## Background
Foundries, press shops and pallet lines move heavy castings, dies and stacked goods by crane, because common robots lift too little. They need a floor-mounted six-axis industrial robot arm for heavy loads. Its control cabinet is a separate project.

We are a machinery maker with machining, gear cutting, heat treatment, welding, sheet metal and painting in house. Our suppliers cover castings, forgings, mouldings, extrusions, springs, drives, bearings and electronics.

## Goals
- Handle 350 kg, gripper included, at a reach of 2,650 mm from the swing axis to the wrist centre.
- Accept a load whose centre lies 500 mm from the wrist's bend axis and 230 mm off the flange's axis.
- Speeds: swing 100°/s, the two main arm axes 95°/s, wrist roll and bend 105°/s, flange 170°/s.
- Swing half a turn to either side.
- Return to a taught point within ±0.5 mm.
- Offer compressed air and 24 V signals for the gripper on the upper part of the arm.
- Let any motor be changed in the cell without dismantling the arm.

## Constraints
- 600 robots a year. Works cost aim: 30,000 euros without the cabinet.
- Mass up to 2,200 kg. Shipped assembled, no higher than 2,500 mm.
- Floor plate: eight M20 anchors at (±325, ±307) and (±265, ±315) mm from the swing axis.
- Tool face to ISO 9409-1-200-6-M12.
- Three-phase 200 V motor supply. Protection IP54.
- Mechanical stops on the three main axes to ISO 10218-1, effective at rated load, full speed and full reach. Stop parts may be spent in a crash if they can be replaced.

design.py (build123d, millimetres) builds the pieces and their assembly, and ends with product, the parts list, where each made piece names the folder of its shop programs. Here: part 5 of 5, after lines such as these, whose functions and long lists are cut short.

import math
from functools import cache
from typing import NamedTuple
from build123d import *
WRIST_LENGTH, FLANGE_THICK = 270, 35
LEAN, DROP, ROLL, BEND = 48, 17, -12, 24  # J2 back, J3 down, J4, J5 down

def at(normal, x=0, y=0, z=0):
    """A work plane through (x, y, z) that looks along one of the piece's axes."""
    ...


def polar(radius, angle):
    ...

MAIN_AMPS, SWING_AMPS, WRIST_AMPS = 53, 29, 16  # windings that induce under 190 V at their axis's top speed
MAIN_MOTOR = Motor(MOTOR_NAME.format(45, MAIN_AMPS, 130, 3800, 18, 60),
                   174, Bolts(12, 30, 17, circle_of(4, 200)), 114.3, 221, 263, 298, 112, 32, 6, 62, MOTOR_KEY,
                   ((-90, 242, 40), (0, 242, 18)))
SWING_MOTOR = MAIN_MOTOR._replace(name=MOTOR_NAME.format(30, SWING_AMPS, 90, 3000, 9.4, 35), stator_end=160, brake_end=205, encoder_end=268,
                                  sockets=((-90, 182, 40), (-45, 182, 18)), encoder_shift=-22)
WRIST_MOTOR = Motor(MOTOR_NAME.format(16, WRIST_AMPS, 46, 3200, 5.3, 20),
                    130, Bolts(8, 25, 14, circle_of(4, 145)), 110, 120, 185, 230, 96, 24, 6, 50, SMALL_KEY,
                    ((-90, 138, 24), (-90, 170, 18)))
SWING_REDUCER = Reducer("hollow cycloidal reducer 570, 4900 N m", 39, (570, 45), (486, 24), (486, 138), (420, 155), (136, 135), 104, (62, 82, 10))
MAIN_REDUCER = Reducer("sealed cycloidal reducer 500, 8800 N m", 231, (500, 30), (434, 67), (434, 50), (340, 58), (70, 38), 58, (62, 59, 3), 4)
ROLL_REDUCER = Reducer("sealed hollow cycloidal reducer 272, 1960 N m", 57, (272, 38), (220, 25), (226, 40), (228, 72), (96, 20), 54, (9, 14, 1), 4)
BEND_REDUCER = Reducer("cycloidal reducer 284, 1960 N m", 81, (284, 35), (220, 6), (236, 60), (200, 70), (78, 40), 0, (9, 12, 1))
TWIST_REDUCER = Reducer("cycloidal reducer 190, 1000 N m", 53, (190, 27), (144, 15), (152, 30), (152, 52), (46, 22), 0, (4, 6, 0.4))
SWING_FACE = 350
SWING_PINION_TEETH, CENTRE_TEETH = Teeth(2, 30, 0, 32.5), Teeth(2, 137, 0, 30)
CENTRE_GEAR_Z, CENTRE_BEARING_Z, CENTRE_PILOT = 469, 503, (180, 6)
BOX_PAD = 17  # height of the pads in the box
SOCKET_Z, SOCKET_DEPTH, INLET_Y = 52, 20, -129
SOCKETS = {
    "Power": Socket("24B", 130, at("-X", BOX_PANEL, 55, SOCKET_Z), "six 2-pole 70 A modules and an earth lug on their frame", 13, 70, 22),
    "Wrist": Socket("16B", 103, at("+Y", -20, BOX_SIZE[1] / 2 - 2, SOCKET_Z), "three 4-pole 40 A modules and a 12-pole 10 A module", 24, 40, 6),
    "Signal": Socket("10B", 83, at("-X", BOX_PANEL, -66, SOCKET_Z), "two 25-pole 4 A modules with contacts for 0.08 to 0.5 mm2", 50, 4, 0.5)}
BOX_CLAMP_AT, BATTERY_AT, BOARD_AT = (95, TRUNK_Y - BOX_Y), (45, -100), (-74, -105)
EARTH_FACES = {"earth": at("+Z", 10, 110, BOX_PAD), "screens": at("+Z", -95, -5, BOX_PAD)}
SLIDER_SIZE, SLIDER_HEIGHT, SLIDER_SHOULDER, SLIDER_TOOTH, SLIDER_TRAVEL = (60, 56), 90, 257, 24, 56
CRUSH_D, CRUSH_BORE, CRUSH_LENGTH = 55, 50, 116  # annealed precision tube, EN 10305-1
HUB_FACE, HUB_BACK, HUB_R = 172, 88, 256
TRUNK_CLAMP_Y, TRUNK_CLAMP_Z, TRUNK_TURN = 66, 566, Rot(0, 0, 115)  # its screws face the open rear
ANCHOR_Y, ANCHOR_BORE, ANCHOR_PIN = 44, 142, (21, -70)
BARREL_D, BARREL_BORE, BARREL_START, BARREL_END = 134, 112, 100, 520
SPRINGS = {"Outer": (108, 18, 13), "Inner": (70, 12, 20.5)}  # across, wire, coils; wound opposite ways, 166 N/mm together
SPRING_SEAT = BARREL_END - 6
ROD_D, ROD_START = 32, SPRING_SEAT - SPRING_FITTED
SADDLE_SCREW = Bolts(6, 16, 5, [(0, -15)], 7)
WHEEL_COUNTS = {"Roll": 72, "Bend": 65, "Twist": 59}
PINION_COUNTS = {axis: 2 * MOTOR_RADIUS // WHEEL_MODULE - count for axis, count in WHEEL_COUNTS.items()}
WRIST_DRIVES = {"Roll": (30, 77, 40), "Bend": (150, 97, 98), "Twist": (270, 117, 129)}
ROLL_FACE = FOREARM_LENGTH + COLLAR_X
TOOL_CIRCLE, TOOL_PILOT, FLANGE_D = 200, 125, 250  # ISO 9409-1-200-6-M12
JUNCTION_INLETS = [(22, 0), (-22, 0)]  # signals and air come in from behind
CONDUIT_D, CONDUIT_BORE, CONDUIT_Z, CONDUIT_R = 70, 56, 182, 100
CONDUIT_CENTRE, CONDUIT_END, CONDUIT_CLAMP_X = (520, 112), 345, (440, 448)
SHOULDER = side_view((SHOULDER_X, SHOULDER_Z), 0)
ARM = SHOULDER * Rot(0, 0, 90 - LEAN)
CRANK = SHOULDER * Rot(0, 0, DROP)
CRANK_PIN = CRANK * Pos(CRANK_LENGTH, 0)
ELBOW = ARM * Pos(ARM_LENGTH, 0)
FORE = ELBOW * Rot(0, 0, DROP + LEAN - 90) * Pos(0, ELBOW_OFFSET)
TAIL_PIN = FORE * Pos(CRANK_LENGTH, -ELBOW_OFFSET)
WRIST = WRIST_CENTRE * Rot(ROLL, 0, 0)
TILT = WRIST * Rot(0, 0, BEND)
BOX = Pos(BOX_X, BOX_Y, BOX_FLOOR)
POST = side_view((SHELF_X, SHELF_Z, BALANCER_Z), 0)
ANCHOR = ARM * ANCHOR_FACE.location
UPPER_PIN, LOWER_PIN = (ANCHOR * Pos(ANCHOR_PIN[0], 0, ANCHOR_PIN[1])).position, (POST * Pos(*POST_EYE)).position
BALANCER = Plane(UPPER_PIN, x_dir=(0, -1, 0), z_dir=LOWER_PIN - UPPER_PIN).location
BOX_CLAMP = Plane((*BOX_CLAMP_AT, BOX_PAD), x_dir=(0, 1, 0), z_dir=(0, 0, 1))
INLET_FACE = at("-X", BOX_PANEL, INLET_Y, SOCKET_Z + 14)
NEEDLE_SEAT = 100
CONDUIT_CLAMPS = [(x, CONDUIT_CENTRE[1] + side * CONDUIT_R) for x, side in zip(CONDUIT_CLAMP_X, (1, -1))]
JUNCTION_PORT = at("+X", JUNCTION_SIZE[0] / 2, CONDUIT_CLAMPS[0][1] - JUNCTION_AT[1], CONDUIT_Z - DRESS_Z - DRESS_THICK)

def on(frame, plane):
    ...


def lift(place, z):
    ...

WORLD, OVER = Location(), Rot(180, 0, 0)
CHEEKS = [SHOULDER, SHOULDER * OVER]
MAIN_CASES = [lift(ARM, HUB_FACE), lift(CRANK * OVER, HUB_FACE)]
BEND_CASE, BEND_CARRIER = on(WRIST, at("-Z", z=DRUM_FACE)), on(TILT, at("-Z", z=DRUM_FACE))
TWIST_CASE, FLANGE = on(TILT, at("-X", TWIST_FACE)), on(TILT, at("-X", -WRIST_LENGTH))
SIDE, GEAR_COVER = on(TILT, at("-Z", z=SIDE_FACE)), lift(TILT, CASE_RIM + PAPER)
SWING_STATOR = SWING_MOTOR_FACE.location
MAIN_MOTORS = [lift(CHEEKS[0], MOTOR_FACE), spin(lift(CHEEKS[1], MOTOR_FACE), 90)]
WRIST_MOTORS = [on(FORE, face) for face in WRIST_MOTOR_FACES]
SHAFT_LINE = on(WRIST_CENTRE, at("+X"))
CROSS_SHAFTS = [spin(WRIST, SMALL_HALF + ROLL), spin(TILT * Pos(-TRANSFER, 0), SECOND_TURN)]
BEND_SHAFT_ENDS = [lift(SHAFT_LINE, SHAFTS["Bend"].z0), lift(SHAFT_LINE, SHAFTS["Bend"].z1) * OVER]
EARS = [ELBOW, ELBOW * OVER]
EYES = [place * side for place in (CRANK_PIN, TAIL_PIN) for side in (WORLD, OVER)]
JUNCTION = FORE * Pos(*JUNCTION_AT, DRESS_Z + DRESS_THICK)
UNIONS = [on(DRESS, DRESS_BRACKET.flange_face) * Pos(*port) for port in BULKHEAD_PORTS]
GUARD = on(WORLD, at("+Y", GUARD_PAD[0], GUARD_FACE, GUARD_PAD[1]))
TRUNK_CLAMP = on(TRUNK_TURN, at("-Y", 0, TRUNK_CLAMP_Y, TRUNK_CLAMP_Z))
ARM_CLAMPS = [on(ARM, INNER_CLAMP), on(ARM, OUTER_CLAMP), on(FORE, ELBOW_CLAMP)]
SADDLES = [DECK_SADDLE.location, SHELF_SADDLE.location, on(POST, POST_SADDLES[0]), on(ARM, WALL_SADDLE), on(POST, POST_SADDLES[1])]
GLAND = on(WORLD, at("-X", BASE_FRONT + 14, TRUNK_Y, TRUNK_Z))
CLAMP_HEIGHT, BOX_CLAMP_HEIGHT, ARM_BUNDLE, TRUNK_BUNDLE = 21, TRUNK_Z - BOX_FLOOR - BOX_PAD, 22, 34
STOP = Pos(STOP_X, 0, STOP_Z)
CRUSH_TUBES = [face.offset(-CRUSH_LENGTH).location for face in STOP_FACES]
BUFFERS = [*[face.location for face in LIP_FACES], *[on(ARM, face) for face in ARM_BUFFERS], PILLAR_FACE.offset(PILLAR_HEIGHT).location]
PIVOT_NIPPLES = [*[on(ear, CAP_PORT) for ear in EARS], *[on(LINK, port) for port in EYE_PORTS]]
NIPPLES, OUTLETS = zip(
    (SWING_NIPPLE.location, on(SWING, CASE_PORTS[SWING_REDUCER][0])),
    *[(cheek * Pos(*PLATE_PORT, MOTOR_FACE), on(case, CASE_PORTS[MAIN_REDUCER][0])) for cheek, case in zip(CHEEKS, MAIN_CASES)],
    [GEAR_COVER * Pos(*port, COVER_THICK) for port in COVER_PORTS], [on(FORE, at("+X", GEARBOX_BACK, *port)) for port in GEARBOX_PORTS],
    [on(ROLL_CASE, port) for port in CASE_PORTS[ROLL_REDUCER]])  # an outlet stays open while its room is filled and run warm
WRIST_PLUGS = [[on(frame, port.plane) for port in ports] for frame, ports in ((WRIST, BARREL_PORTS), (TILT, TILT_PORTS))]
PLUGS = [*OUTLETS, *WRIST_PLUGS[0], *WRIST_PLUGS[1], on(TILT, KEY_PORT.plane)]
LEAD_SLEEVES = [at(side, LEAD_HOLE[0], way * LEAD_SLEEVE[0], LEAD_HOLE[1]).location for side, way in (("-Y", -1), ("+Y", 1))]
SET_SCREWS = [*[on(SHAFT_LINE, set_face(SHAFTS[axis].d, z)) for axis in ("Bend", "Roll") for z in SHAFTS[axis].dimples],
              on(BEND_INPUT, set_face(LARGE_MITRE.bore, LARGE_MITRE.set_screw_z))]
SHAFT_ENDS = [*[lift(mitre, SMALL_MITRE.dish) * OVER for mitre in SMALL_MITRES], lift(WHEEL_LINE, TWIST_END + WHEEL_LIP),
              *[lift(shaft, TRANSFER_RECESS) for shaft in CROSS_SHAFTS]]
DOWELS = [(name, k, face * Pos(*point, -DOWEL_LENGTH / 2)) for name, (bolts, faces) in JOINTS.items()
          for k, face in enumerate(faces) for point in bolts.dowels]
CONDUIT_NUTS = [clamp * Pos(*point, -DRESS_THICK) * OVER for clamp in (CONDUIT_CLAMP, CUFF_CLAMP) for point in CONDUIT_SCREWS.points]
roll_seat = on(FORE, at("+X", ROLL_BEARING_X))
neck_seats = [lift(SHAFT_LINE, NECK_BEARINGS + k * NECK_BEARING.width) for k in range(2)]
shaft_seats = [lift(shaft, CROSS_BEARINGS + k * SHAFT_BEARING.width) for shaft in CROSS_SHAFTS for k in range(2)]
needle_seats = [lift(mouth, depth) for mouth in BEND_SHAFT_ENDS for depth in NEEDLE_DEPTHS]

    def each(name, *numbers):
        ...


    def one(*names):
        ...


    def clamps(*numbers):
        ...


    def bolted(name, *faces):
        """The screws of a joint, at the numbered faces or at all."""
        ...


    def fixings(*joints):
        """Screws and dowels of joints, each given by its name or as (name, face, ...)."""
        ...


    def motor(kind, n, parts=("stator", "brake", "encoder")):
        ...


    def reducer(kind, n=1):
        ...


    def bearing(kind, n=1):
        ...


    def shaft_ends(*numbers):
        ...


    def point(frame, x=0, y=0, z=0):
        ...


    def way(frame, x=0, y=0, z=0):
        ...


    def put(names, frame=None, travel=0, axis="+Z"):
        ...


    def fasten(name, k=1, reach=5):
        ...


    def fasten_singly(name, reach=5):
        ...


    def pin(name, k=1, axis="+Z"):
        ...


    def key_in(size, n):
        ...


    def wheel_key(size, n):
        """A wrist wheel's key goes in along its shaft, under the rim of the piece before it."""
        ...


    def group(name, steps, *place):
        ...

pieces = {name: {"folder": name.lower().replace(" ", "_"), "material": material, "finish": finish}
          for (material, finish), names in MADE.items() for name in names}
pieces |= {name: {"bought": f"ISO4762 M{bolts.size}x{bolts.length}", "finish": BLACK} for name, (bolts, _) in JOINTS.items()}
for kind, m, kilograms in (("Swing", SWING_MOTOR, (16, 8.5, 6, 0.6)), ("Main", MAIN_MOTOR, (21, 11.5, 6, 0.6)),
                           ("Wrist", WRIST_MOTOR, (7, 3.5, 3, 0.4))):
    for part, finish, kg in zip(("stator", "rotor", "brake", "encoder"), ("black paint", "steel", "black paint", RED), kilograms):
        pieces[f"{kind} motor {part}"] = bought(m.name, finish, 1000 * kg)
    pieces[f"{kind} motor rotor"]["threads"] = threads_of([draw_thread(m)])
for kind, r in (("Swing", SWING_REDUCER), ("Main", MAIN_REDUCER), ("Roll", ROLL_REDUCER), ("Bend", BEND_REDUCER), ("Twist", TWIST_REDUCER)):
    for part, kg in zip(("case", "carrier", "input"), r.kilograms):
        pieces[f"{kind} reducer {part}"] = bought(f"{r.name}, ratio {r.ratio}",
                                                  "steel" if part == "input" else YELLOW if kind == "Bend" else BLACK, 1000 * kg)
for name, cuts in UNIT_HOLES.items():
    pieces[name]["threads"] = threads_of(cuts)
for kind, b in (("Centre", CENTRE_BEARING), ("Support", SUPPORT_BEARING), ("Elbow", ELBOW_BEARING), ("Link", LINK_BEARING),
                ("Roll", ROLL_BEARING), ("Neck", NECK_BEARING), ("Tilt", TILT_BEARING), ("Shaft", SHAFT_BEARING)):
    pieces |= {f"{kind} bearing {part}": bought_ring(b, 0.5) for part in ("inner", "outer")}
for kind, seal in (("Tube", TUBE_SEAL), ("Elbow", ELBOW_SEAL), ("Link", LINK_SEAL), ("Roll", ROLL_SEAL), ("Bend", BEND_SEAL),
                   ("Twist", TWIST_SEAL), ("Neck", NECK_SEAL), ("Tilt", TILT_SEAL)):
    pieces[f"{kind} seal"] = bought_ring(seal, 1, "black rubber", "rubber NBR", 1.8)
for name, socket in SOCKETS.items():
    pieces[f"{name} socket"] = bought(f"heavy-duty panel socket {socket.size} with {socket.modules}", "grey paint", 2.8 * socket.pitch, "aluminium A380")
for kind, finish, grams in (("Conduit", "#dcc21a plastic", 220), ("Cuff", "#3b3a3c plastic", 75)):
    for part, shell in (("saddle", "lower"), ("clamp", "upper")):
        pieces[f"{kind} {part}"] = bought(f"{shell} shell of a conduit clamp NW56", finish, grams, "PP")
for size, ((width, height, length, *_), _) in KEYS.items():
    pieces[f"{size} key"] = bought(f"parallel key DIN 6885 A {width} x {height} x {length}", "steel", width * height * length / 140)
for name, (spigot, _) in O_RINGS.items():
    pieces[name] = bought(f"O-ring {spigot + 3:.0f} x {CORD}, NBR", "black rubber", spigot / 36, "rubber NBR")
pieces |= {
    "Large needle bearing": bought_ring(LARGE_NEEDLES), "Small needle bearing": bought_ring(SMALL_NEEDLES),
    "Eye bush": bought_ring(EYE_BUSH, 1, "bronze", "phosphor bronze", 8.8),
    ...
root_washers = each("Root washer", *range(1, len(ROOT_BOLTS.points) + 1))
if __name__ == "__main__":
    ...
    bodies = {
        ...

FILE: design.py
        "turret": [*one("Turret", "Swing reducer case", "Swing O-ring", "Centre bearing outer", "Tube seal", "Swing motor O-ring",
                        "Trunk bracket", "Trunk clamp", "Cable guard", "Balancer post", "Heel buffer", "Swing dog", "Buffer pillar"),
                   "Eye bush-2", "Stop buffer-5", *each("Tie saddle", 1, 2, 3, 5),
                   *motor("Swing", 1), *motor("Main", 1), *motor("Main", 2), *each("Grease nipple", 1, 2, 3), "Grease plug-1",
                   *[copy for name in ("Stop buffer", "Encoder cover", "Shoulder plate", "Main reducer carrier", "Carrier O-ring",
                                       "Main motor O-ring", "Trunk nut", "Lead sleeve") for copy in each(name, 1, 2)],
                   *fixings("Turret bolt", "Guard screw", "Bracket screw", "Trunk clamp screw", "Swing motor screw", "Main motor screw",
                            "Cover screw", "Carrier bolt", "Cheek bolt", "Post bolt", "Dog bolt", "Pillar screw"), *bolted("Saddle screw", 1, 2, 3, 5)],
        "stop slider": ["Stop slider-1"],
        **{body: [f"Main motor rotor-{n}", f"Motor key-{n + 1}", f"Input pinion-{n}", f"Input pinion screw-{n}", f"Main reducer input-{n}"]
           for n, body in ((1, "shoulder rotor"), (2, "crank rotor"))},
        "lower arm": [*one("Lower arm", "Main reducer case", "Support bearing outer", "Balancer anchor", "Eye bush"), *clamps(1, 2),
                      "Grease plug-2", "Tie saddle-4", "Saddle screw-4", *each("Stop buffer", 3, 4), *each("Pivot nipple", 1, 2),
                      *[copy for name in ("seal", "bearing outer", "shim", "cap") for copy in each(f"Elbow {name}", 1, 2)],
                      *fixings(("Case bolt", 1), "Anchor screw", "Elbow cap screw")],
        "balancer": [*one("Clevis", "Balancer pin", "Balancer head", "Balancer barrel", "Balancer foot", "Guide bush",
                          "Outer spring", "Inner spring", "Clevis screw"), *fixings("Barrel screw")],
        "balancer rod": ["Balancer rod-1", "Spring plate-1", "Clevis-2", "Balancer pin-2", *each("Clevis screw", 2, 3)],
        "crank": [*one("Crank", "Support bearing inner", "Crank pin", "Pin shim", "Pin washer", "Pin screw"), "Main reducer case-2",
                  *each("Link bearing inner", 1, 2), "Grease plug-3", *fixings(("Case bolt", 2), "Crank pin screw")],
        "link": ["Link-1", "Link cap-1", *each("Link bearing outer", 1, 2, 3, 4), *each("Link seal", 1, 2, 3), *each("Pivot nipple", 3, 4),
                 *fixings("Link cap screw")],
        "forearm": [*one("Elbow housing", "Forearm", "Elbow pin", "Tail pin", "Tail sleeve", "Eyebolt", "Roll bearing outer", "Bearing retainer",
                         "Roll reducer case", "Root O-ring", "Wrist O-ring", "Dress bracket", "Junction box", "Conduit",
                         "Conduit saddle", "Conduit clamp", "Cuff saddle", "Cuff clamp"),
                    "Pin shim-2", "Pin washer-2", "Pin screw-2", "Roll seal-1", *each("Grease nipple", 5, 6), *each("Grease plug", 5, 6), *clamps(3),
                    *each("Link bearing inner", 3, 4), *each("Conduit nut", 1, 2, 3, 4), *root_washers,
                    *each("Elbow spacer", 1, 2), *each("Elbow bearing inner", 1, 2), *motor("Wrist", 1), *motor("Wrist", 2), *motor("Wrist", 3),
                    *each("Wrist motor O-ring", 1, 2, 3), *each("Bulkhead union", 1, 2, 3), *each("Union nut", 1, 2, 3),
                    *fixings("Root bolt", "Retainer screw", "Collar bolt", "Wrist motor screw", "Dress screw", "Junction screw", "Conduit screw")],
        **{f"{axis.lower()} rotor": [f"Wrist motor rotor-{n}", f"Small key-{n}", f"{axis} pinion-1", f"{axis} pinion screw-1"]
           for n, axis in enumerate(WRIST_DRIVES, 1)},
        "roll shaft": [*one("Roll shaft", "Roll wheel", "Roll reducer input", "Roll bearing inner", "Large needle bearing", "Bend seal"),
                       *each("Large key", 1, 2), "Set screw-3", "Shaft circlip-1"],
        "bend shaft": [*one("Bend shaft", "Bend wheel", "Large mitre", "Set collar", "Thrust washer"), *each("Large shim", 1, 3),
                       *each("Set screw", 1, 2), *each("Small needle bearing", 1, 2, 3, 4),
                       *each("Twist seal", 1, 2), *each("Large key", 3, 4), *each("Neck bearing inner", 1, 2)],
        "twist shaft": [*one("Twist shaft", "Twist wheel", "Small mitre"), *each("Thrust bearing", 1, 2), *each("Small shim", 1, 5),
                        "Small key-4", "Short key-1", *shaft_ends(1, 5)],
        "wrist": [*one("Wrist body", "Roll reducer carrier", "Neck O-ring", "Neck sleeve", "Bend reducer case", "Tilt bearing inner", "Circlip"),
                  "Wrist O-ring-2", *each("Grease plug", 7, 8), *each("Neck bearing outer", 1, 2), *each("Shaft bearing outer", 1, 2),
                  "Neck seal-1", *fixings("Neck bolt", "Drum bolt")],
        "bend input": ["Bend reducer input-1", "Large mitre-2", "Large shim-2", "Large key-5", "Set screw-4"],
        **{body: [f"Cross shaft-{n}", f"Transfer gear-{n}", f"Small mitre-{n + 1}", *each("Shaft bearing inner", 2 * n - 1, 2 * n),
                  f"Small shim-{n + 1}", f"Small key-{n + 4}", f"Short key-{n + 1}", *shaft_ends(n + 1, n + 5)]
           for n, body in ((1, "cross shaft"), (2, "second shaft"))},
        "hand": [*one("Tilt housing", "Side plate", "Gear cover", "Cover gasket", "Bend reducer carrier", "Tilt bearing outer",
                      "Twist reducer case", "Twist O-ring", "Tilt seal"), "Grease nipple-4", "Circlip-2", *each("Shaft bearing outer", 3, 4),
                 *each("Grease plug", 4, 9, 10, 11), *fixings("Side plate bolt", "Lug bolt", "Gear cover screw", "Twist bolt")],
        "twist input": ["Twist reducer input-1", "Small mitre-4", "Small shim-4", "Small key-7", *shaft_ends(4)],
        "flange": one("Tool flange", "Twist reducer carrier") + fixings("Flange bolt"),
    }

    # Shaft and housing that each bearing is pressed into; the elbow's and the roll shaft's outer rings slide in and are clamped,
    # and the centre bearing's floats in the turret
    BEARING_SEATS = [("Centre", (1,), "Centre gear-1"), ("Support", (1,), "Crank-1", "Lower arm-1"),
                     ("Elbow", (1, 2), "Elbow pin-1"), ("Roll", (1,), "Roll shaft-1"),
                     ("Link", (1, 2), "Crank pin-1", "Link-1"), ("Link", (3, 4), "Tail pin-1", "Link-1"),
                     ("Neck", (1, 2), "Bend shaft-1", "Wrist body-1"), ("Tilt", (1,), "Wrist body-1", "Tilt housing-1"),
                     ("Shaft", (1, 2), "Cross shaft-1", "Wrist body-1"), ("Shaft", (3, 4), "Cross shaft-2", "Tilt housing-1")]
    pressed = [pair for kind, numbers, *seats in BEARING_SEATS for n in numbers for pair in zip(bearing(kind, n), seats)]
    pressed += [(f"{axis} wheel-1", f"{axis} shaft-1") for axis in WRIST_DRIVES] + [(seal, "Link-1") for seal in each("Link seal", 1, 2, 3)]
    for n in (1, 2):
        pressed += [(f"Tube liner-{n}", "Cable tube-1"), (f"Lead sleeve-{n}", "Turret-1"), (f"Elbow seal-{n}", "Lower arm-1"),
                    (f"Balancer pin-{n}", f"Clevis-{n}"), (f"Transfer gear-{n}", f"Cross shaft-{n}"), (f"Small mitre-{n + 1}", f"Cross shaft-{n}")]
        pressed += [(copy, seat) for copy in each("Centring ring", 2 * n - 1, 2 * n) for seat in (f"Crush tube-{n}", "Stop rod-1")]
    pressed += [(copy, "Bend shaft-1") for copy in each("Small needle bearing", 1, 2, 3, 4) + each("Twist seal", 1, 2)]
    pressed += [("Cable tube-1", "Tube flange-1"), ("Tube seal-1", "Turret-1"), ("Cable gland-1", "Base-1"),
                ("Eye bush-1", "Balancer anchor-1"), ("Eye bush-2", "Balancer post-1"),
                ("Guide bush-1", "Balancer foot-1"), ("Elbow pin-1", "Elbow housing-1"),
                ("Tail pin-1", "Elbow housing-1"), ("Tail sleeve-1", "Elbow housing-1"), ("Crank pin-1", "Crank-1"),
                ("Roll seal-1", "Forearm-1"), ("Neck seal-1", "Roll reducer carrier-1"), ("Tilt seal-1", "Tilt housing-1"),
                ("Large needle bearing-1", "Roll wheel-1"), ("Bend seal-1", "Roll wheel-1"), ("Large mitre-1", "Bend shaft-1"),
                ("Large mitre-2", "Bend reducer input-1"), ("Small mitre-1", "Twist shaft-1"), ("Small mitre-4", "Twist reducer input-1")]

    doweled = {"Swing bolt": one("Swing reducer carrier"), "Turret bolt": one("Swing reducer case"), "Case bolt": each("Main reducer case", 1, 2),
               "Carrier bolt": each("Main reducer carrier", 1, 2), "Cheek bolt": one("Turret", "Turret"), "Root bolt": one("Forearm"),
               "Collar bolt": one("Roll reducer case"), "Neck bolt": one("Roll reducer carrier"), "Drum bolt": one("Bend reducer case"),
               "Side plate bolt": one("Bend reducer carrier"), "Lug bolt": one("Tilt housing"), "Flange bolt": one("Twist reducer carrier")}
    pressed += [(f"Dowel-{n}", doweled[joint][k]) for n, (joint, k, _) in enumerate(DOWELS, 1)]

    def hinge(name, parent, child, frame, span=None, **more):
        return {"name": name, "type": "hinge", "on": parent, "moves": child, "at": point(frame), "axis": way(frame, z=1),
                **({"range": span} if span else {}), **more}

    joints = [
        hinge("J1", "base", "turret", Pos(0, 0, SWING_FACE), [-180, 180]),
        hinge("J2", "turret", "lower arm", MAIN_CASES[0], [LEAN - 75, LEAN + 75], after={"J3": -24}),
        hinge("J3", "turret", "crank", lift(CRANK, -HUB_FACE), [-90 - DROP, 133 - DROP]),
        hinge("elbow", "lower arm", "forearm", ELBOW),
        hinge("link", "crank", "link", CRANK_PIN),
        hinge("J4", "forearm", "wrist", lift(SHAFT_LINE, ROLL_FACE), [-360 - ROLL, 360 - ROLL]),
        hinge("J5", "wrist", "hand", WRIST, [-125 - BEND, 125 - BEND]),
        hinge("J6", "hand", "flange", TWIST_CASE, [-360, 360]),
        hinge("balancer", "lower arm", "balancer", on(BALANCER, at("+X"))),
        {"name": "balancer rod", "type": "slide", "on": "balancer", "moves": "balancer rod",
         "at": point(BALANCER, z=BARREL_END), "axis": way(BALANCER, z=1)},
        hinge("swing input", "turret", "swing input", Pos(0, 0, CENTRE_BEARING_Z)),
        {"name": "stop slider", "type": "slide", "on": "base", "moves": "stop slider", "at": point(STOP), "axis": [0, 1, 0],
         "range": [-SLIDER_TRAVEL, SLIDER_TRAVEL]},
        *[hinge(f"{name} rotor", "turret", f"{name} rotor", place)
          for name, place in zip(("swing", "shoulder", "crank"), (SWING_STATOR, *MAIN_MOTORS))],
        *[hinge(f"{name} rotor", "forearm", f"{name} rotor", place) for name, place in zip(("roll", "bend", "twist"), WRIST_MOTORS)],
        hinge("roll shaft", "forearm", "roll shaft", roll_seat),
        hinge("bend shaft", "wrist", "bend shaft", neck_seats[0]),
        hinge("twist shaft", "forearm", "twist shaft", needle_seats[0]),  # it runs in the bend shaft, on the forearm's axis
        hinge("bend input", "wrist", "bend input", BEND_CASE),
        hinge("cross shaft", "wrist", "cross shaft", shaft_seats[0]),
        hinge("second shaft", "hand", "second shaft", shaft_seats[2]),
        hinge("twist input", "hand", "twist input", TWIST_CASE),
    ]

    def geared(follows, drive, ratio, follower, driver):
        return {"follows": follows, "drive": drive, "ratio": ratio, "between": [follower, driver]}

    def reduced(follows, drive, ratio, kind, output, n=1):
        return {**geared(follows, drive, ratio, f"{kind} reducer input-{n}", f"{kind} reducer {output}-{n}"), "unit": True}

    # The wrist is a differential: the bend shaft also turns with J4, the twist shaft with J4 and J5. A couple follows one joint
    couples = [
        reduced("swing input", "J1", -SWING_REDUCER.ratio, "Swing", "carrier"),
        geared("swing rotor", "swing input", -CENTRE_TEETH.count / SWING_PINION_TEETH.count, "Swing pinion-1", "Centre gear-1"),
        reduced("shoulder rotor", "J2", -MAIN_REDUCER.ratio, "Main", "case", 1),
        reduced("crank rotor", "J3", MAIN_REDUCER.ratio, "Main", "case", 2),
        reduced("roll shaft", "J4", ROLL_REDUCER.ratio, "Roll", "carrier"),
        reduced("bend input", "J5", -BEND_REDUCER.ratio, "Bend", "carrier"),
        geared("bend shaft", "bend input", -1, "Large mitre-1", "Large mitre-2"),
        reduced("twist input", "J6", TWIST_REDUCER.ratio, "Twist", "carrier"),
        geared("second shaft", "twist input", -1, "Small mitre-3", "Small mitre-4"),
        geared("cross shaft", "second shaft", -1, "Transfer gear-1", "Transfer gear-2"),
        geared("twist shaft", "cross shaft", -1, "Small mitre-1", "Small mitre-2"),
        *[geared(f"{axis.lower()} rotor", f"{axis.lower()} shaft", -WHEEL_COUNTS[axis] / PINION_COUNTS[axis], f"{axis} pinion-1", f"{axis} wheel-1")
          for axis in WRIST_DRIVES],
    ]

    def drive(joint, kind, n, rated, peak, speed, **more):
        return {"joint": joint, "by": motor(kind, n, ("stator", "rotor")), "rated": rated, "peak": peak, "speed": speed, "brake": True, **more}

    def motor_steps(kind, n, place, key, *pinion, reach=5):
        """A motor gets its O-ring, key and pinion on the bench, and is then screwed on."""
        bench = [put(motor(kind, n, ("stator", "rotor", "brake", "encoder"))), put(f"{kind} motor O-ring-{n}", place, 80, "-Z"),
                 key, *[put(copy, place, 110, "-Z") for copy in pinion]]
        return [*group(f"{kind.lower()} motor {n}", bench, place, 160), fasten(f"{kind} motor screw", n, reach)]

    def port_steps(n):
        return screwed_in("Grease nipple", NIPPLES, n) + screwed_in("Grease plug", OUTLETS, n)

    def saddle_steps(n):
        return [put(f"Tie saddle-{n}", SADDLES[n - 1], 20), fasten("Saddle screw", n)]

    def screwed_in(name, places, *numbers):
        return [put(f"{name}-{n}", places[n - 1], 20) for n in numbers]

    def from_rear(names, last):
        """In between the cheeks, over the trunk's bracket and down beside it."""
        return {"put": names, "path": [way(TRUNK_CLAMP, z=last), [0, 0, 60], way(TRUNK_CLAMP, z=700)]}

    def clamp_steps(n):
        return [put(f"Arm clamp-{n}", ARM_CLAMPS[n - 1], 60), fasten("Arm clamp screw", n)]

    through_mouth = [way(ARM, -110), way(ARM, 0, 220)]  # of the lower arm, between the hubs

    def crush_steps(n):
        tube = CRUSH_TUBES[n - 1]
        bench = [put(f"Crush tube-{n}"), put(f"Centring ring-{2 * n - 1}", tube, 20, "-Z"), put(f"Centring ring-{2 * n}", tube, 20)]
        return group(f"crush tube {n}", bench, tube, CRUSH_LENGTH + 10)

    def end_steps(n):
        return [put(f"Shaft end washer-{n}", SHAFT_ENDS[n - 1], 15), fasten("Shaft end screw", n)]

    def cross_shaft_steps(n):
        place = CROSS_SHAFTS[n - 1]
        bench = [put(f"Cross shaft-{n}"), *[put(bearing("Shaft", k), place, 80, "-Z") for k in (2 * n, 2 * n - 1)],
                 put(f"Small shim-{n + 1}", place, 50, "-Z"), key_in("Small", n + 4), key_in("Short", n + 1)]
        return [*group(f"cross shaft {n}", bench, place, 130), put(f"Circlip-{n}", place, 60)]

    # A press closes the spring, and a puller draws the rod out to its lower pin
    balancer_steps = [
        put("Balancer foot-1"), put("Guide bush-1", BALANCER, 50), put("Balancer barrel-1", BALANCER, 40, "-Z"), fasten("Barrel screw", 2),
        *[put(f"{name} spring-1", BALANCER, 430, "-Z") for name in SPRINGS],
        put("Balancer rod-1", BALANCER, 380), put("Spring plate-1", BALANCER, 110, "-Z"),
        fasten("Clevis screw", 3), put("Clevis-2", BALANCER, 30), fasten("Clevis screw", 2), put("Balancer head-1", BALANCER, 30, "-Z"),
        fasten("Barrel screw", 1), put("Clevis-1", BALANCER, 30, "-Z"), fasten("Clevis screw", 1),
        *group("anchor", [put("Balancer anchor-1"), put("Eye bush-1", ARM, 50)], ANCHOR, 80), put("Balancer pin-1", ARM, 80)]

    def main_reducer_steps(n):
        bench = [put(reducer("Main", n)), pin("Case bolt", n, "-Z")]
        return [*group(f"main reducer {n}", bench, MAIN_CASES[n - 1], 90), fasten("Case bolt", n)]

    arm_steps = [
        put("Lower arm-1"), *screwed_in("Stop buffer", BUFFERS, 3, 4), *saddle_steps(4), {"group": "balancer", "steps": balancer_steps},
        {"put": ["@balancer"], "path": [way(ARM, 40), way(ARM, 0, -ANCHOR_PIN[0]), way(BALANCER, z=-1100)]}, fasten("Anchor screw"),
        *group("post", [put("Balancer post-1"), put("Eye bush-2", POST, 50), *saddle_steps(3), *saddle_steps(5)], ARM, 320, "-X"),
        put("Balancer pin-2", ARM, 240), put(bearing("Support"), ARM, 40, "-Z"), put("Crank-1", ARM, 160, "-Z"),
        *main_reducer_steps(1), *main_reducer_steps(2), *screwed_in("Grease plug", OUTLETS, 2, 3)]

    def cheek_steps(n):
        cheek = CHEEKS[n - 1]
        return [pin("Carrier bolt", n), pin("Cheek bolt", n), put(f"Carrier O-ring-{n}", cheek, 60), put(f"Shoulder plate-{n}", cheek, 60),
                fasten("Cheek bolt", n), fasten("Carrier bolt", n), *screwed_in("Grease nipple", NIPPLES, n + 1),
                *motor_steps("Main", n, cheek, key_in("Motor", n + 1), f"Input pinion-{n}", f"Input pinion screw-{n}"),
                put(f"Encoder cover-{n}", cheek, 90), fasten("Cover screw", n)]

    def ear_steps(n):
        ear = EARS[n - 1]
        return [put(f"Elbow spacer-{n}", ear, 80), put(f"Elbow seal-{n}", ear, 80), put(bearing("Elbow", n), ear, 60)]

    def cap_steps(n):
        """The caps follow both bearings, so that an anvil backs the pin's far end while each is pressed on."""
        ear = EARS[n - 1]
        return [put(f"Elbow shim-{n}", ear, 40), put(f"Elbow cap-{n}", ear, 40), fasten("Elbow cap screw", n),
                *screwed_in("Pivot nipple", PIVOT_NIPPLES, n)]

    link_steps = [put("Link-1"), *[put(bearing("Link", n), eye, 40) for n, eye in enumerate(EYES, 1)],
                  *[put(f"Link seal-{n}", eye, 20) for n, eye in enumerate(EYES[1:], 1)], *screwed_in("Pivot nipple", PIVOT_NIPPLES, 3, 4)]

    def needle_steps(n):
        inserts = [f"Twist seal-{n}", *each("Small needle bearing", 2 * n - 1, 2 * n)]
        return [put(copy, BEND_SHAFT_ENDS[n - 1], NEEDLE_SEAT + 10, "-Z") for copy in inserts]

    # Each mitre's shim is picked from its measured seat, for the mounting distance of its pair
    shaft_steps = [
        put("Bend shaft-1"), *needle_steps(1), *needle_steps(2), *[put(bearing("Neck", n), SHAFT_LINE, 100, "-Z") for n in (2, 1)],
        put("Large shim-1", SHAFT_LINE, 50, "-Z"), key_in("Large", 3), put("Large mitre-1", SHAFT_LINE, 50, "-Z"),
        put("Large shim-3", SHAFT_LINE, 1210), put("Set collar-1", SHAFT_LINE, 1210), *screwed_in("Set screw", SET_SCREWS, 1, 2),
        *group("twist shaft", [put("Twist shaft-1"), put("Thrust bearing-1", SHAFT_LINE, 50, "-Z"), put("Small shim-1", SHAFT_LINE, 50, "-Z"),
                               key_in("Small", 4), put("Small mitre-1", SHAFT_LINE, 50, "-Z"), *end_steps(1)], SHAFT_LINE, 1400, "-Z")]

    hand_steps = [put("Tilt housing-1"), {"put": ["Small mitre-3"], "path": [way(TILT, z=-33), way(TILT, -130)]}, *cross_shaft_steps(2),
                  *[{"put": [copy], "path": [way(TILT, z=-24), way(TILT, -130)]} for copy in shaft_ends(3)], *screwed_in("Grease plug", PLUGS, 11)]

    # The roll shaft stands on its own front end while its bearing and wheel are pressed on
    tube_steps = [
        put("Forearm-1"), pin("Root bolt", axis="-Z"), put("Roll seal-1", SHAFT_LINE, 60),
        *group("roll shaft", [put("Roll shaft-1"), key_in("Large", 1)], SHAFT_LINE, 1010, "-Z"), put("Shaft circlip-1", SHAFT_LINE, 70),
        put(bearing("Roll"), SHAFT_LINE, 70), put("Bearing retainer-1", SHAFT_LINE, 50), fasten("Retainer screw"), wheel_key("Large", 2),
        *group("roll wheel", [put("Roll wheel-1"), put("Bend seal-1", SHAFT_LINE, 70), put("Large needle bearing-1", SHAFT_LINE, 70)], SHAFT_LINE, 50),
        *screwed_in("Set screw", SET_SCREWS, 3)]

    # A gear that goes on in place is drawn on by a stud in its shaft's end, the bend wheel by one in the twist shaft: no teeth or balls are loaded
    forearm_steps = [
        put("Wrist body-1"), *cross_shaft_steps(1), put("Small mitre-2", WRIST, 170, "-Z"), *end_steps(2),
        *group("inner shafts", shaft_steps, SHAFT_LINE, 240),
        put("Neck sleeve-1", SHAFT_LINE, 1300), put("Neck O-ring-1", SHAFT_LINE, 1200),
        *group("bend reducer", [put(reducer("Bend")), pin("Drum bolt", axis="-Z"), put("Wrist O-ring-2", WRIST, 60),
                                put("Large shim-2", WRIST, 50), key_in("Large", 5), put("Large mitre-2", WRIST, 50),
                                *screwed_in("Set screw", SET_SCREWS, 4)], BEND_CASE, 80), fasten("Drum bolt"),
        *group("roll reducer", [put(reducer("Roll")), pin("Neck bolt"), put("Neck seal-1", SHAFT_LINE, 20, "-Z"), *port_steps(6)], SHAFT_LINE, 1200),
        *fasten_singly("Neck bolt"), *group("hand", hand_steps, WRIST, 320), pin("Side plate bolt"), pin("Lug bolt"),
        put("Side plate-1", SIDE, 30), put("Tilt seal-1", WRIST, 70), put(bearing("Tilt"), WRIST, 60), fasten("Side plate bolt"), fasten("Lug bolt"),
        put("Transfer gear-1", TILT, 60), *end_steps(6), put("Transfer gear-2", TILT, 60), *end_steps(7),
        put("Cover gasket-1", TILT, 20), put("Gear cover-1", TILT, 20),
        fasten("Gear cover screw"), *port_steps(4), *screwed_in("Grease plug", PLUGS, 7, 8, 9, 10),
        *group("twist reducer", [put(reducer("Twist")), put("Twist O-ring-1", TWIST_CASE, 60, "-Z"), put("Small shim-4", TWIST_CASE, 50, "-Z"),
                                 key_in("Small", 7), put("Small mitre-4", TWIST_CASE, 50, "-Z"), *end_steps(4)], TWIST_CASE, 80),
        fasten("Twist bolt"), pin("Flange bolt"), put("Tool flange-1", FLANGE, 30), fasten("Flange bolt"),
        put("Wrist O-ring-1", SHAFT_LINE, 1150), pin("Collar bolt", axis="-Z"), *group("forearm tube", tube_steps, SHAFT_LINE, 1150),
        *fasten_singly("Collar bolt"), wheel_key("Large", 4), put("Bend wheel-1", SHAFT_LINE, 90),
        *[put(copy, SHAFT_LINE, 60) for copy in ("Thrust washer-1", "Thrust bearing-2", "Small shim-5")],
        wheel_key("Short", 1), put("Twist wheel-1", SHAFT_LINE, 60), *end_steps(5)]

    order = [
        put("Base-1"), put("Cable tray-1", WORLD, 30, "-Z"), fasten("Tray screw"),
        *group("stop", [put("Stop rod-1"), put("Stop slider-1", WORLD, 240, "+Y"), *crush_steps(1), *crush_steps(2)], WORLD, 100),
        fasten("Stop screw", 1), fasten("Stop screw", 2),
        put("Tube O-ring-1", WORLD, 120), put("Tube flange-1", WORLD, 120), fasten("Tube screw"),
        *group("cable tube", [put("Cable tube-1"), put("Tube liner-1", WORLD, 30, "-Z"), put("Tube liner-2", WORLD, 30)], WORLD, 120),
        put("Base O-ring-1", WORLD, 120), *group("swing reducer", [put(reducer("Swing")), pin("Swing bolt", axis="-Z")], WORLD, 360),
        fasten("Swing bolt"),
        put("Swing O-ring-1", WORLD, 200), pin("Turret bolt"), put("Centre gear-1", WORLD, 80), fasten("Centre gear screw"),
        put(bearing("Centre"), WORLD, 50), *group("turret", [put("Turret-1"), put("Swing dog-1", WORLD, 30, "-Z"), fasten("Dog bolt")], WORLD, 280),
        fasten("Turret bolt"), put("Tube seal-1", WORLD, 30),
        *port_steps(1), *[put(f"Lead sleeve-{n}", place, 60) for n, place in enumerate(LEAD_SLEEVES, 1)],
        *screwed_in("Stop buffer", BUFFERS, 1, 2), put("Heel buffer-1", WORLD, 20, "+X"),
        put("Trunk bracket-1", WORLD, 30), fasten("Bracket screw"), *saddle_steps(1), *saddle_steps(2),
        *motor_steps("Swing", 1, WORLD, key_in("Motor", 1), "Swing pinion-1", "Pinion washer-1", "Swing pinion screw-1", reach=700),
        *group("lower arm", arm_steps, WORLD, 650), *cheek_steps(1), *cheek_steps(2), fasten("Post bolt", reach=560),
        put("Elbow housing-1", ARM, 260, "+X"), put("Elbow pin-1", ARM, 330), *ear_steps(1), *ear_steps(2), *cap_steps(1), *cap_steps(2),
        put("Root O-ring-1", FORE, 30, "-X"), *group("forearm", forearm_steps, FORE, 230, "-X"),
        *[put(copy, FORE, 300, "-X") for copy in root_washers], *fasten_singly("Root bolt", 300), *port_steps(5),
        *[step for n, axis in enumerate(WRIST_DRIVES, 1)
          for step in motor_steps("Wrist", n, SHAFT_LINE, key_in("Small", n), f"{axis} pinion-1", f"{axis} pinion screw-1")],
        *group("link", link_steps, FORE, 130, "-Y"), put("Tail pin-1", ARM, 160),
        put("Tail sleeve-1", ARM, 60, "-Z"), put("Pin shim-2", ARM, 20, "-Z"), put("Pin washer-2", ARM, 20, "-Z"),
        fasten("Pin screw", 2), put("Crank pin-1", ARM, 190, "-Z"), fasten("Crank pin screw"),
        put("Pin shim-1", ARM, 20), put("Pin washer-1", ARM, 20), fasten("Pin screw", 1),
        put("Link cap-1", ARM, 30), fasten("Link cap screw"),
        put("Eyebolt-1", FORE, 40, "+Y"),
        *group("dress pack", [put("Dress bracket-1"),
                              *[put(copy, FORE, 60) for copy in one("Conduit saddle", "Cuff saddle", "Conduit", "Conduit clamp", "Cuff clamp")],
                              fasten("Conduit screw", 1), fasten("Conduit screw", 2), put(each("Conduit nut", 1, 2, 3, 4), CONDUIT_NUTS[0], 20),
                              put("Junction box-1", FORE, 100), fasten("Junction screw"),
                              put(each("Bulkhead union", 1, 2, 3), UNIONS[0], 30), put(each("Union nut", 1, 2, 3), UNIONS[0], 30, "-Z")], FORE, 60),
        fasten("Dress screw"), put("Cable guard-1", GUARD, 20), fasten("Guard screw"), put("Index plate-1", WORLD, 30, "-Y"), fasten("Index screw"),
        put("Fork pocket-1", WORLD, 30, "-X"), fasten("Pocket bolt"), put("Connector box-1", WORLD, 130), fasten("Box screw", reach=100),
        put(each("Earth lock washer", 1, 2), WORLD, 110), fasten("Earth screw", 1, 100), fasten("Earth screw", 2, 100),
        put("Battery holder-1", WORLD, 110), fasten("Holder screw", reach=100), put("Battery board-1", WORLD, 110), fasten("Board screw", reach=100),
        put("Wrist socket-1", WORLD, 40, "+Y"), fasten("Wrist socket screw"),
        put(one("Power socket", "Signal socket", "Air inlet"), WORLD, 40, "-X"), fasten("Power socket screw"), fasten("Signal socket screw"),
        # The harness is laid here, through the base's hatch and hand hole, and then its gland, clamps and covers are closed
        put("Cable gland-1", WORLD, 40, "-X"), put("Box clamp-1", WORLD, 110), fasten("Box clamp screw", reach=100),
        from_rear(["Trunk clamp-1"], 20), fasten("Trunk clamp screw"), from_rear(each("Trunk nut", 1, 2), -15),
        put("Buffer pillar-1", WORLD, 30), fasten("Pillar screw"), *screwed_in("Stop buffer", BUFFERS, 5),
        {"put": ["Arm clamp-1"], "path": [way(ARM, 0, -20, -5), *through_mouth]},
        {"put": bolted("Arm clamp screw", 1), "path": [way(ARM, 0, -55), *through_mouth]}, *clamp_steps(2), *clamp_steps(3),
        put("Base hatch-1", WORLD, 30, "+X"), fasten("Hatch screw"), put("Side cover-1", WORLD, 30, "-Y"), fasten("Side cover screw"),
        put("Lid gasket-1", WORLD, 30), put("Box lid-1", WORLD, 30), fasten("Lid screw")]

    # Supply rails, all but the last from the controller's cabinet, which also holds the breaker, the amplifiers, the stop circuit
    # and an overload trip of 43.5 A for each of J2 and J3:
    #   200 V, three phases, an amplifier for each motor: 29 A to J1, 53 A to J2 and J3, 16 A to J4, J5 and J6, and up to three times
    #   that for the half second of a start; power socket for J1 to J3, wrist socket for J4 to J6, motor leads
    #   90 V DC, 0.5 A to each brake, which closes when the stop circuit opens; wrist socket, two wires of each motor lead
    #   5 V DC, 0.3 A, and serial data, each on a twisted pair of one screened cable, to each encoder; signal socket
    #   24 V DC, 1 A, and four signals in one screened cable, to the tool's sockets on the junction box; signal socket
    #   6 V DC, 1 mA from four D cells through the battery board to the encoders' counters; the third pair of each encoder cable
    # The seven screens end in the connector box, where their drain wires go to an earth screw of their own
    # J1 twists the 440 mm that hang in the cable tube by 410 degrees a metre. So the harness is of loose fine-stranded wires,
    # which bear 600, and thin screened cables, which bear 450; it is sleeved only where it doesn't twist
    def end(copy, by, mouth, **more):
        return {"on": copy, "by": by, "at": point(mouth), "out": way(mouth, z=1), **more}

    def clamped(copy, place, height):
        return {"by": copy, "at": point(place, z=height), "along": way(place, y=1), "after": copy}

    def tied(n):
        height = SADDLE_SCREW.grip + SADDLE_SCREW.sunk + ARM_BUNDLE / 2
        return {"tie": f"Tie saddle-{n}", "at": point(SADDLES[n - 1], z=height), "along": way(SADDLES[n - 1], y=1)}

    def led(frame, *points):
        return [point(frame, *p) for p in points]

    def covered(cover, *via):
        return {"via": list(via), "cover": cover}

    def flex(mm2, colour):
        return f"{mm2} mm2 PTFE flex 600 V {colour}"

    CORES = [("red", 0.25), ("black", 0.25), ("white", 0.08), ("grey", 0.08), ("orange", 0.08), ("blue", 0.08), ("green", 0.14)]

    def screened(target, nets):
        """Three twisted pairs and a drain wire. The jacket ends in the box, where each net (name, amps, pin) goes on to its pin."""
        first, cores = sum(len(cable.get("cores", [])) for cable in cables), []
        for c, ((net, amps, pin), (colour, mm2)) in enumerate(zip([*nets, ("SCREEN", 0, "screens.1")], CORES), 1):
            cores.append([net, str(first + c), str(c), f"{colour} {mm2} mm2", amps])
            wires.append([net, f"strip.{first + c}", pin, f"{mm2} mm2 PTFE {colour}", amps])
        cables.append({"kind": "7x0.08 screened twisted-pair robot cable", "d": 4.8, "from": "strip", "to": target, "cores": cores})

    def earthed(n, face, out):
        return {"on": f"Earth screw-{n}", "by": "ring M5", "at": point(on(BOX, face), z=1), "out": [out, 0, 0], "row": [0, 0, 1]}

    ends = {name.lower(): end("Connector box-1", f"heavy-duty {socket.contacts}", lift(on(BOX, socket.face), -SOCKET_DEPTH) * OVER,
                              drawn=f"{name} socket-1", amps=socket.amps, mm2=socket.mm2, fitted_in_place=True, keyed="housing size")
            for name, socket in SOCKETS.items()}
    ends |= {"air": end("Air inlet-1", "fitting", lift(on(BOX, INLET_FACE), -22) * OVER),
             "earth": earthed(1, EARTH_FACES["earth"], -1), "screens": earthed(2, EARTH_FACES["screens"], 1),
             "strip": {"by": "strip", "at": point(BOX, 15, 0, 46), "along": [-1, -0.6, 0]},
             "backup": {"board": "Battery board-1", "ref": "J2"},
             "splices": {"by": "splice", "at": point(BOX, -55, -85, 82), "along": [0, -1, 0]},
             "tool": end("Junction box-1", "M12 8", JUNCTION * Pos(*JUNCTION_INLETS[0]) * OVER),
             "valves": end("Junction box-1", "fitting", JUNCTION * Pos(*JUNCTION_INLETS[1]) * OVER)}
    angled = {"m1": [0, 0, -1], "e1": [0, 0, -1], "m2": [1, 0, 0], "e2": [0, 0, -1], "m3": [0, -1, 0], "e3": [1, 0, 0],
              "m6": way(FORE, y=1), "e6": way(FORE, y=1)}
    cables = [{"kind": "black PU hose", "d": 8, "from": "air", "to": "valves"}]
    wires = []
    screened("tool", [(net, amps, f"signal.{pin}")
                      for pin, (net, amps) in enumerate((("+24V", 1), ("GND_IO", 1), ("IN1", 0.1), ("IN2", 0.1), ("OUT1", 0.2), ("OUT2", 0.2)), 25)])
    motors = [("Swing motor brake-1", SWING_MOTOR, SWING_STATOR, SWING_AMPS, 10),
              *[(f"Main motor brake-{n}", MAIN_MOTOR, place, MAIN_AMPS, 16) for n, place in enumerate(MAIN_MOTORS, 1)],
              *[(f"Wrist motor brake-{n}", WRIST_MOTOR, place, WRIST_AMPS, 4) for n, place in enumerate(WRIST_MOTORS, 1)]]
    for k, (copy, m, place, amps, mm2) in enumerate(motors):
        n, plug = k + 1, "M23 6" if m is WRIST_MOTOR else "M40 6"
        for name, by, socket in ((f"m{n}", plug, 0), (f"e{n}", "M12 8", 1)):
            ends[name] = end(copy, by, on(place, m.socket(socket)), keyed="axis label and lead length", fitted_in_place=name in ("m2", "m3"),
                             **({"exit": angled[name]} if name in angled else {}))
        source = "wrist" if m is WRIST_MOTOR else "power"
        phases = ((f"U{n}", "red", amps), (f"V{n}", "white", amps), (f"W{n}", "black", amps), ("PE", "green-yellow", 0))
        wires += [[net, f"{source}.{4 * (k % 3) + c}", f"m{n}.{c}", flex(mm2, colour), load] for c, (net, colour, load) in enumerate(phases, 1)]
        wires += [[f"BK{n}{pole}", f"wrist.{12 + 2 * k + c}", f"m{n}.{4 + c}", flex(0.75, colour), 0.5]
                  for c, (pole, colour) in enumerate((("+", "brown"), ("-", "blue")), 1)]
        signals = ((f"+5V_E{n}", 0.3), (f"GND_E{n}", 0.3), (f"SD{n}+", 0.02), (f"SD{n}-", 0.02))
        screened(f"e{n}", [*[(net, load, f"signal.{4 * k + c}") for c, (net, load) in enumerate(signals, 1)],
                           ("+6V", 0.01, "splices.1"), ("GND", 0.01, "splices.2")])

    body_harness = {
        "name": "Body", "after": "Signal socket-1", "ends": ends, "cables": cables,
        "holds": {"box": clamped("Box clamp-1", on(BOX, BOX_CLAMP), BOX_CLAMP_HEIGHT), "trunk": clamped("Trunk clamp-1", TRUNK_CLAMP, TRUNK_CLAMP_Y),
                  **{name: clamped(f"Arm clamp-{n}", ARM_CLAMPS[n - 1], CLAMP_HEIGHT)
                     for n, name in enumerate(("inner", "outer", "elbow"), 1)},
                  **{name: tied(n) for n, name in enumerate(("deck", "shelf", "post", "wall", "stem"), 1)},
                  "fan": {"at": point(BOX, -20, -22, 48), "along": [-1, -0.6, 0]},
                  "gland": {"by": "Cable gland-1", "at": point(GLAND, z=16), "along": [1, 0, 0], "after": "Cable gland-1"}},
        "runs": [covered("ties", "power", 235, "box"), covered("ties", "wrist", 190, "box"), ["air", 295, "box"], ["earth", 150, "power"],
                 covered("ties", "box", 90, "strip"), covered("sleeve", "strip", 42, "fan", 125, "signal"), covered("shrink", "fan", 80, "screens"),
                 ["backup", 85, "splices"], covered("sleeve", "splices", 90, "fan"), ["box", 65, "gland"],
                 ["gland", 1275, *led(WORLD, (-230, -140, 95), (-40, -175, 55), (120, -110, 42), (85, -10, 45), (0, 0, 130), (0, 0, 200)), "trunk"],
                 covered("sleeve", "trunk", 665, *led(WORLD, (15, 35, 625), (90, 90, 600), (210, 40, 560), (255, -90, 555)), "m1"),
                 covered("sleeve", "trunk", 500, *led(WORLD, (20, 30, 622), (95, 68, 605), (180, 20, 580), (222, -72, 595)), "e1"),
                 covered("sleeve", "trunk", 860, *led(WORLD, (0, -50, 640), (-22, -220, 684), (-50, -370, 730), (-170, -525, 810)), "m2"),
                 covered("sleeve", "trunk", 810, *led(WORLD, (14, -50, 636), (-18, -220, 696), (-70, -360, 730), (-210, -515, 830)), "e2"),
                 covered("sleeve", "trunk", 785, *led(WORLD, (14, 50, 630), (4, 150, 650), (-18, 220, 682), (-60, 330, 780), (-170, 380, 910)), "m3"),
                 covered("sleeve", "trunk", 865, *led(WORLD, (20, 50, 636), (8, 160, 664), (-22, 220, 694), (-60, 370, 730), (-200, 525, 815)), "e3"),
                 covered("ties", "trunk", 295, *led(WORLD, (0, -25, 630), (-15, -70, 620), (-65, -95, 562)), "deck"),
                 covered("ties", "deck", 445, *led(WORLD, (-240, -205, 545), (-380, -222, 630)), "shelf"),
                 covered("ties", "shelf", 245, *led(WORLD, (-522, -140, 672), (-482, -78, 708)), "stem", 135, "post"),
                 covered("braid", "post", 385, *led(SHOULDER, (-38, 40, 60), (-15, 170, 56)), "inner"),
                 covered("braid", "inner", 295, *led(ARM, (400, 168, 45)), "wall"),
                 covered("braid", "wall", 395, *led(ARM, (690, 108, -160)), "outer"),
                 covered("braid", "outer", 540, *led(FORE, (-100, -185, -225), (40, -110, -228)), "elbow"),
                 covered("sleeve", "elbow", 295, *led(FORE, (190, 65, -215), (270, 88, -185)), "m4"),
                 covered("sleeve", "elbow", 335, *led(FORE, (200, 75, -205), (300, 92, -165)), "e4"),
                 covered("sleeve", "elbow", 400, *led(FORE, (185, 35, -235), (245, -5, -270), (285, -72, -210)), "m5"),
                 covered("sleeve", "elbow", 440, *led(FORE, (190, 40, -235), (265, 0, -265), (320, -72, -190)), "e5"),
                 covered("sleeve", "elbow", 330, *led(FORE, (200, 100, -200), (262, 118, -200)), "m6"),
                 covered("sleeve", "elbow", 350, *led(FORE, (210, 100, -198), (295, 105, -198)), "e6"),
                 covered("sleeve", "elbow", 470, *led(FORE, (185, 110, -185), (185, 200, -70)), "tool"),
                 ["elbow", 520, *led(FORE, (175, 110, -195), (140, 200, -80)), "valves"]],
        "wires": [*wires, ["PE", "power.13", "earth.1", flex(16, "green-yellow")], ["SENSE", "backup.1", "signal.31", "AWG24 white", 0.01],
                  ["+6V", "splices.1", "backup.2", "AWG24 orange", 0.01], ["GND", "splices.2", "backup.3", "AWG24 blue", 0.01]]}
    battery_harness = {
        "name": "Battery", "after": "Battery board-1", "runs": [["cells", 65, "board"]],
        "ends": {"cells": end("Battery holder-1", "lead", on(BOX, at("+Z", BATTERY_AT[0] - 68, BATTERY_AT[1] + 22, BOX_PAD + 24))),
                 "board": {"board": "Battery board-1", "ref": "J1"}},
        "wires": [["CELLS", "cells.1", "board.1", "AWG24 red", 0.01], ["GND", "cells.2", "board.2", "AWG24 black", 0.01]]}
    loop = [(CONDUIT_CENTRE[0] + x, CONDUIT_CENTRE[1] + y)
            for x, y in (polar(CONDUIT_R, a) for a in range(90, -91, -45))] + [(CONDUIT_END, CONDUIT_CLAMPS[1][1])]
    air_lines = [{"name": f"Tool air {n}", "after": "Union nut-3", "cables": [{"kind": "black PU hose", "d": 10, "from": "valve", "to": "union"}],
                  "ends": {"valve": end("Junction box-1", "fitting", on(JUNCTION, JUNCTION_PORT) * Pos(0, rise)),
                           "union": end(f"Bulkhead union-{n}", "fitting", lift(union, 40))},
                  "runs": [["valve", length, *led(lift(FORE, CONDUIT_Z + rise), *loop), "union"]]}
                 for n, (union, rise, length) in enumerate(zip(UNIONS, (-13, 0, 13), (1060, 1065, 1075)), 1)]
    harnesses = [body_harness, battery_harness, *air_lines]

    product = {
        "name": "Six-axis heavy payload industrial robot arm",
        "yearly": 600,
        "pieces": pieces,
        "bodies": bodies,
        "joins": [[*pair, "press"] for pair in pressed] + [[shell, "Conduit-1", "clamp"] for shell in one("Conduit clamp", "Cuff clamp")],
        "joints": joints,
        "followers": [{"joint": "stop slider", "between": one("Stop slider", "Swing dog"), "pushed": True}],
        "stops": [{"joint": "stop slider", "at": side * SLIDER_TRAVEL, "between": ["Stop slider-1", f"Crush tube-{n}"]}
                  for n, side in ((1, 1), (2, -1))],
        "loops": [{"between": ["link", "forearm"], "at": point(TAIL_PIN), "axis": [0, 1, 0]},
                  {"between": ["balancer rod", "turret"], "at": LOWER_PIN, "axis": [0, 1, 0]}],
        "couples": couples,
        # The springs pull 7.8 kN with the arm upright and 17 kN at full lean, at 590 and 605 MPa. Their stroke stress is 225 and 230 MPa
        # in a reach to 60 degrees, and 320 and 330 over the whole range
        "springs": [{"copy": f"{name} spring-1", "from": ["balancer rod", point(BALANCER, z=ROD_START)],
                     "to": ["balancer", point(BALANCER, z=SPRING_SEAT)]} for name in SPRINGS],
        "drives": [drive("J1", "Swing", 1, 4200, 12000, 100), drive("J2", "Main", 1, 8800, 22000, 95), drive("J3", "Main", 2, 8800, 22000, 95),
                   drive("J4", "Wrist", 1, 1960, 3900, 105), drive("J5", "Wrist", 2, 1960, 3900, 105, **{"with": "J4"}),
                   drive("J6", "Wrist", 3, 890, 2200, 170, **{"with": "J5"})],  # its motor turns with J4 too
        "tools": [{"on": "Tool flange-1", "at": point(FLANGE, z=FLANGE_THICK), "payload_kg": 350}],
        "harnesses": harnesses,
        "order": order,
        "show": [{"move": dict(zip(("J1", "J2", "J3", "J4", "J5", "J6"), pose)), "seconds": seconds} for pose, seconds in (
            ((-20, LEAN, -DROP, -ROLL, -BEND, 0), 1.0), ((-45, 88, 13, -ROLL, 36, 90), 1.0), ((0, 45, -32, 90 - ROLL, -90, 0), 1.5),
            ((60, 80, 3, -ROLL, 46, -120), 1.5), ((0, 0, 0, 0, 0, 0), 1.4))],
        "carries": [{"on": ["Tool flange-1"], "newtons": 3430}],
        "stands": False,
        "mounted": ["Base-1"],
        "spec": {"grams": 1950000, "volts": 200, "ip": 54,
                 "mates": [["Tool flange-1", f"PCD {TOOL_CIRCLE}"]],
                 "flows": [{"of": "grease", "in": point(inlet, z=-10), "out": point(outlet, z=-10)}
                           for inlet, outlet in (*zip(NIPPLES, OUTLETS), *WRIST_PLUGS)]},
    }
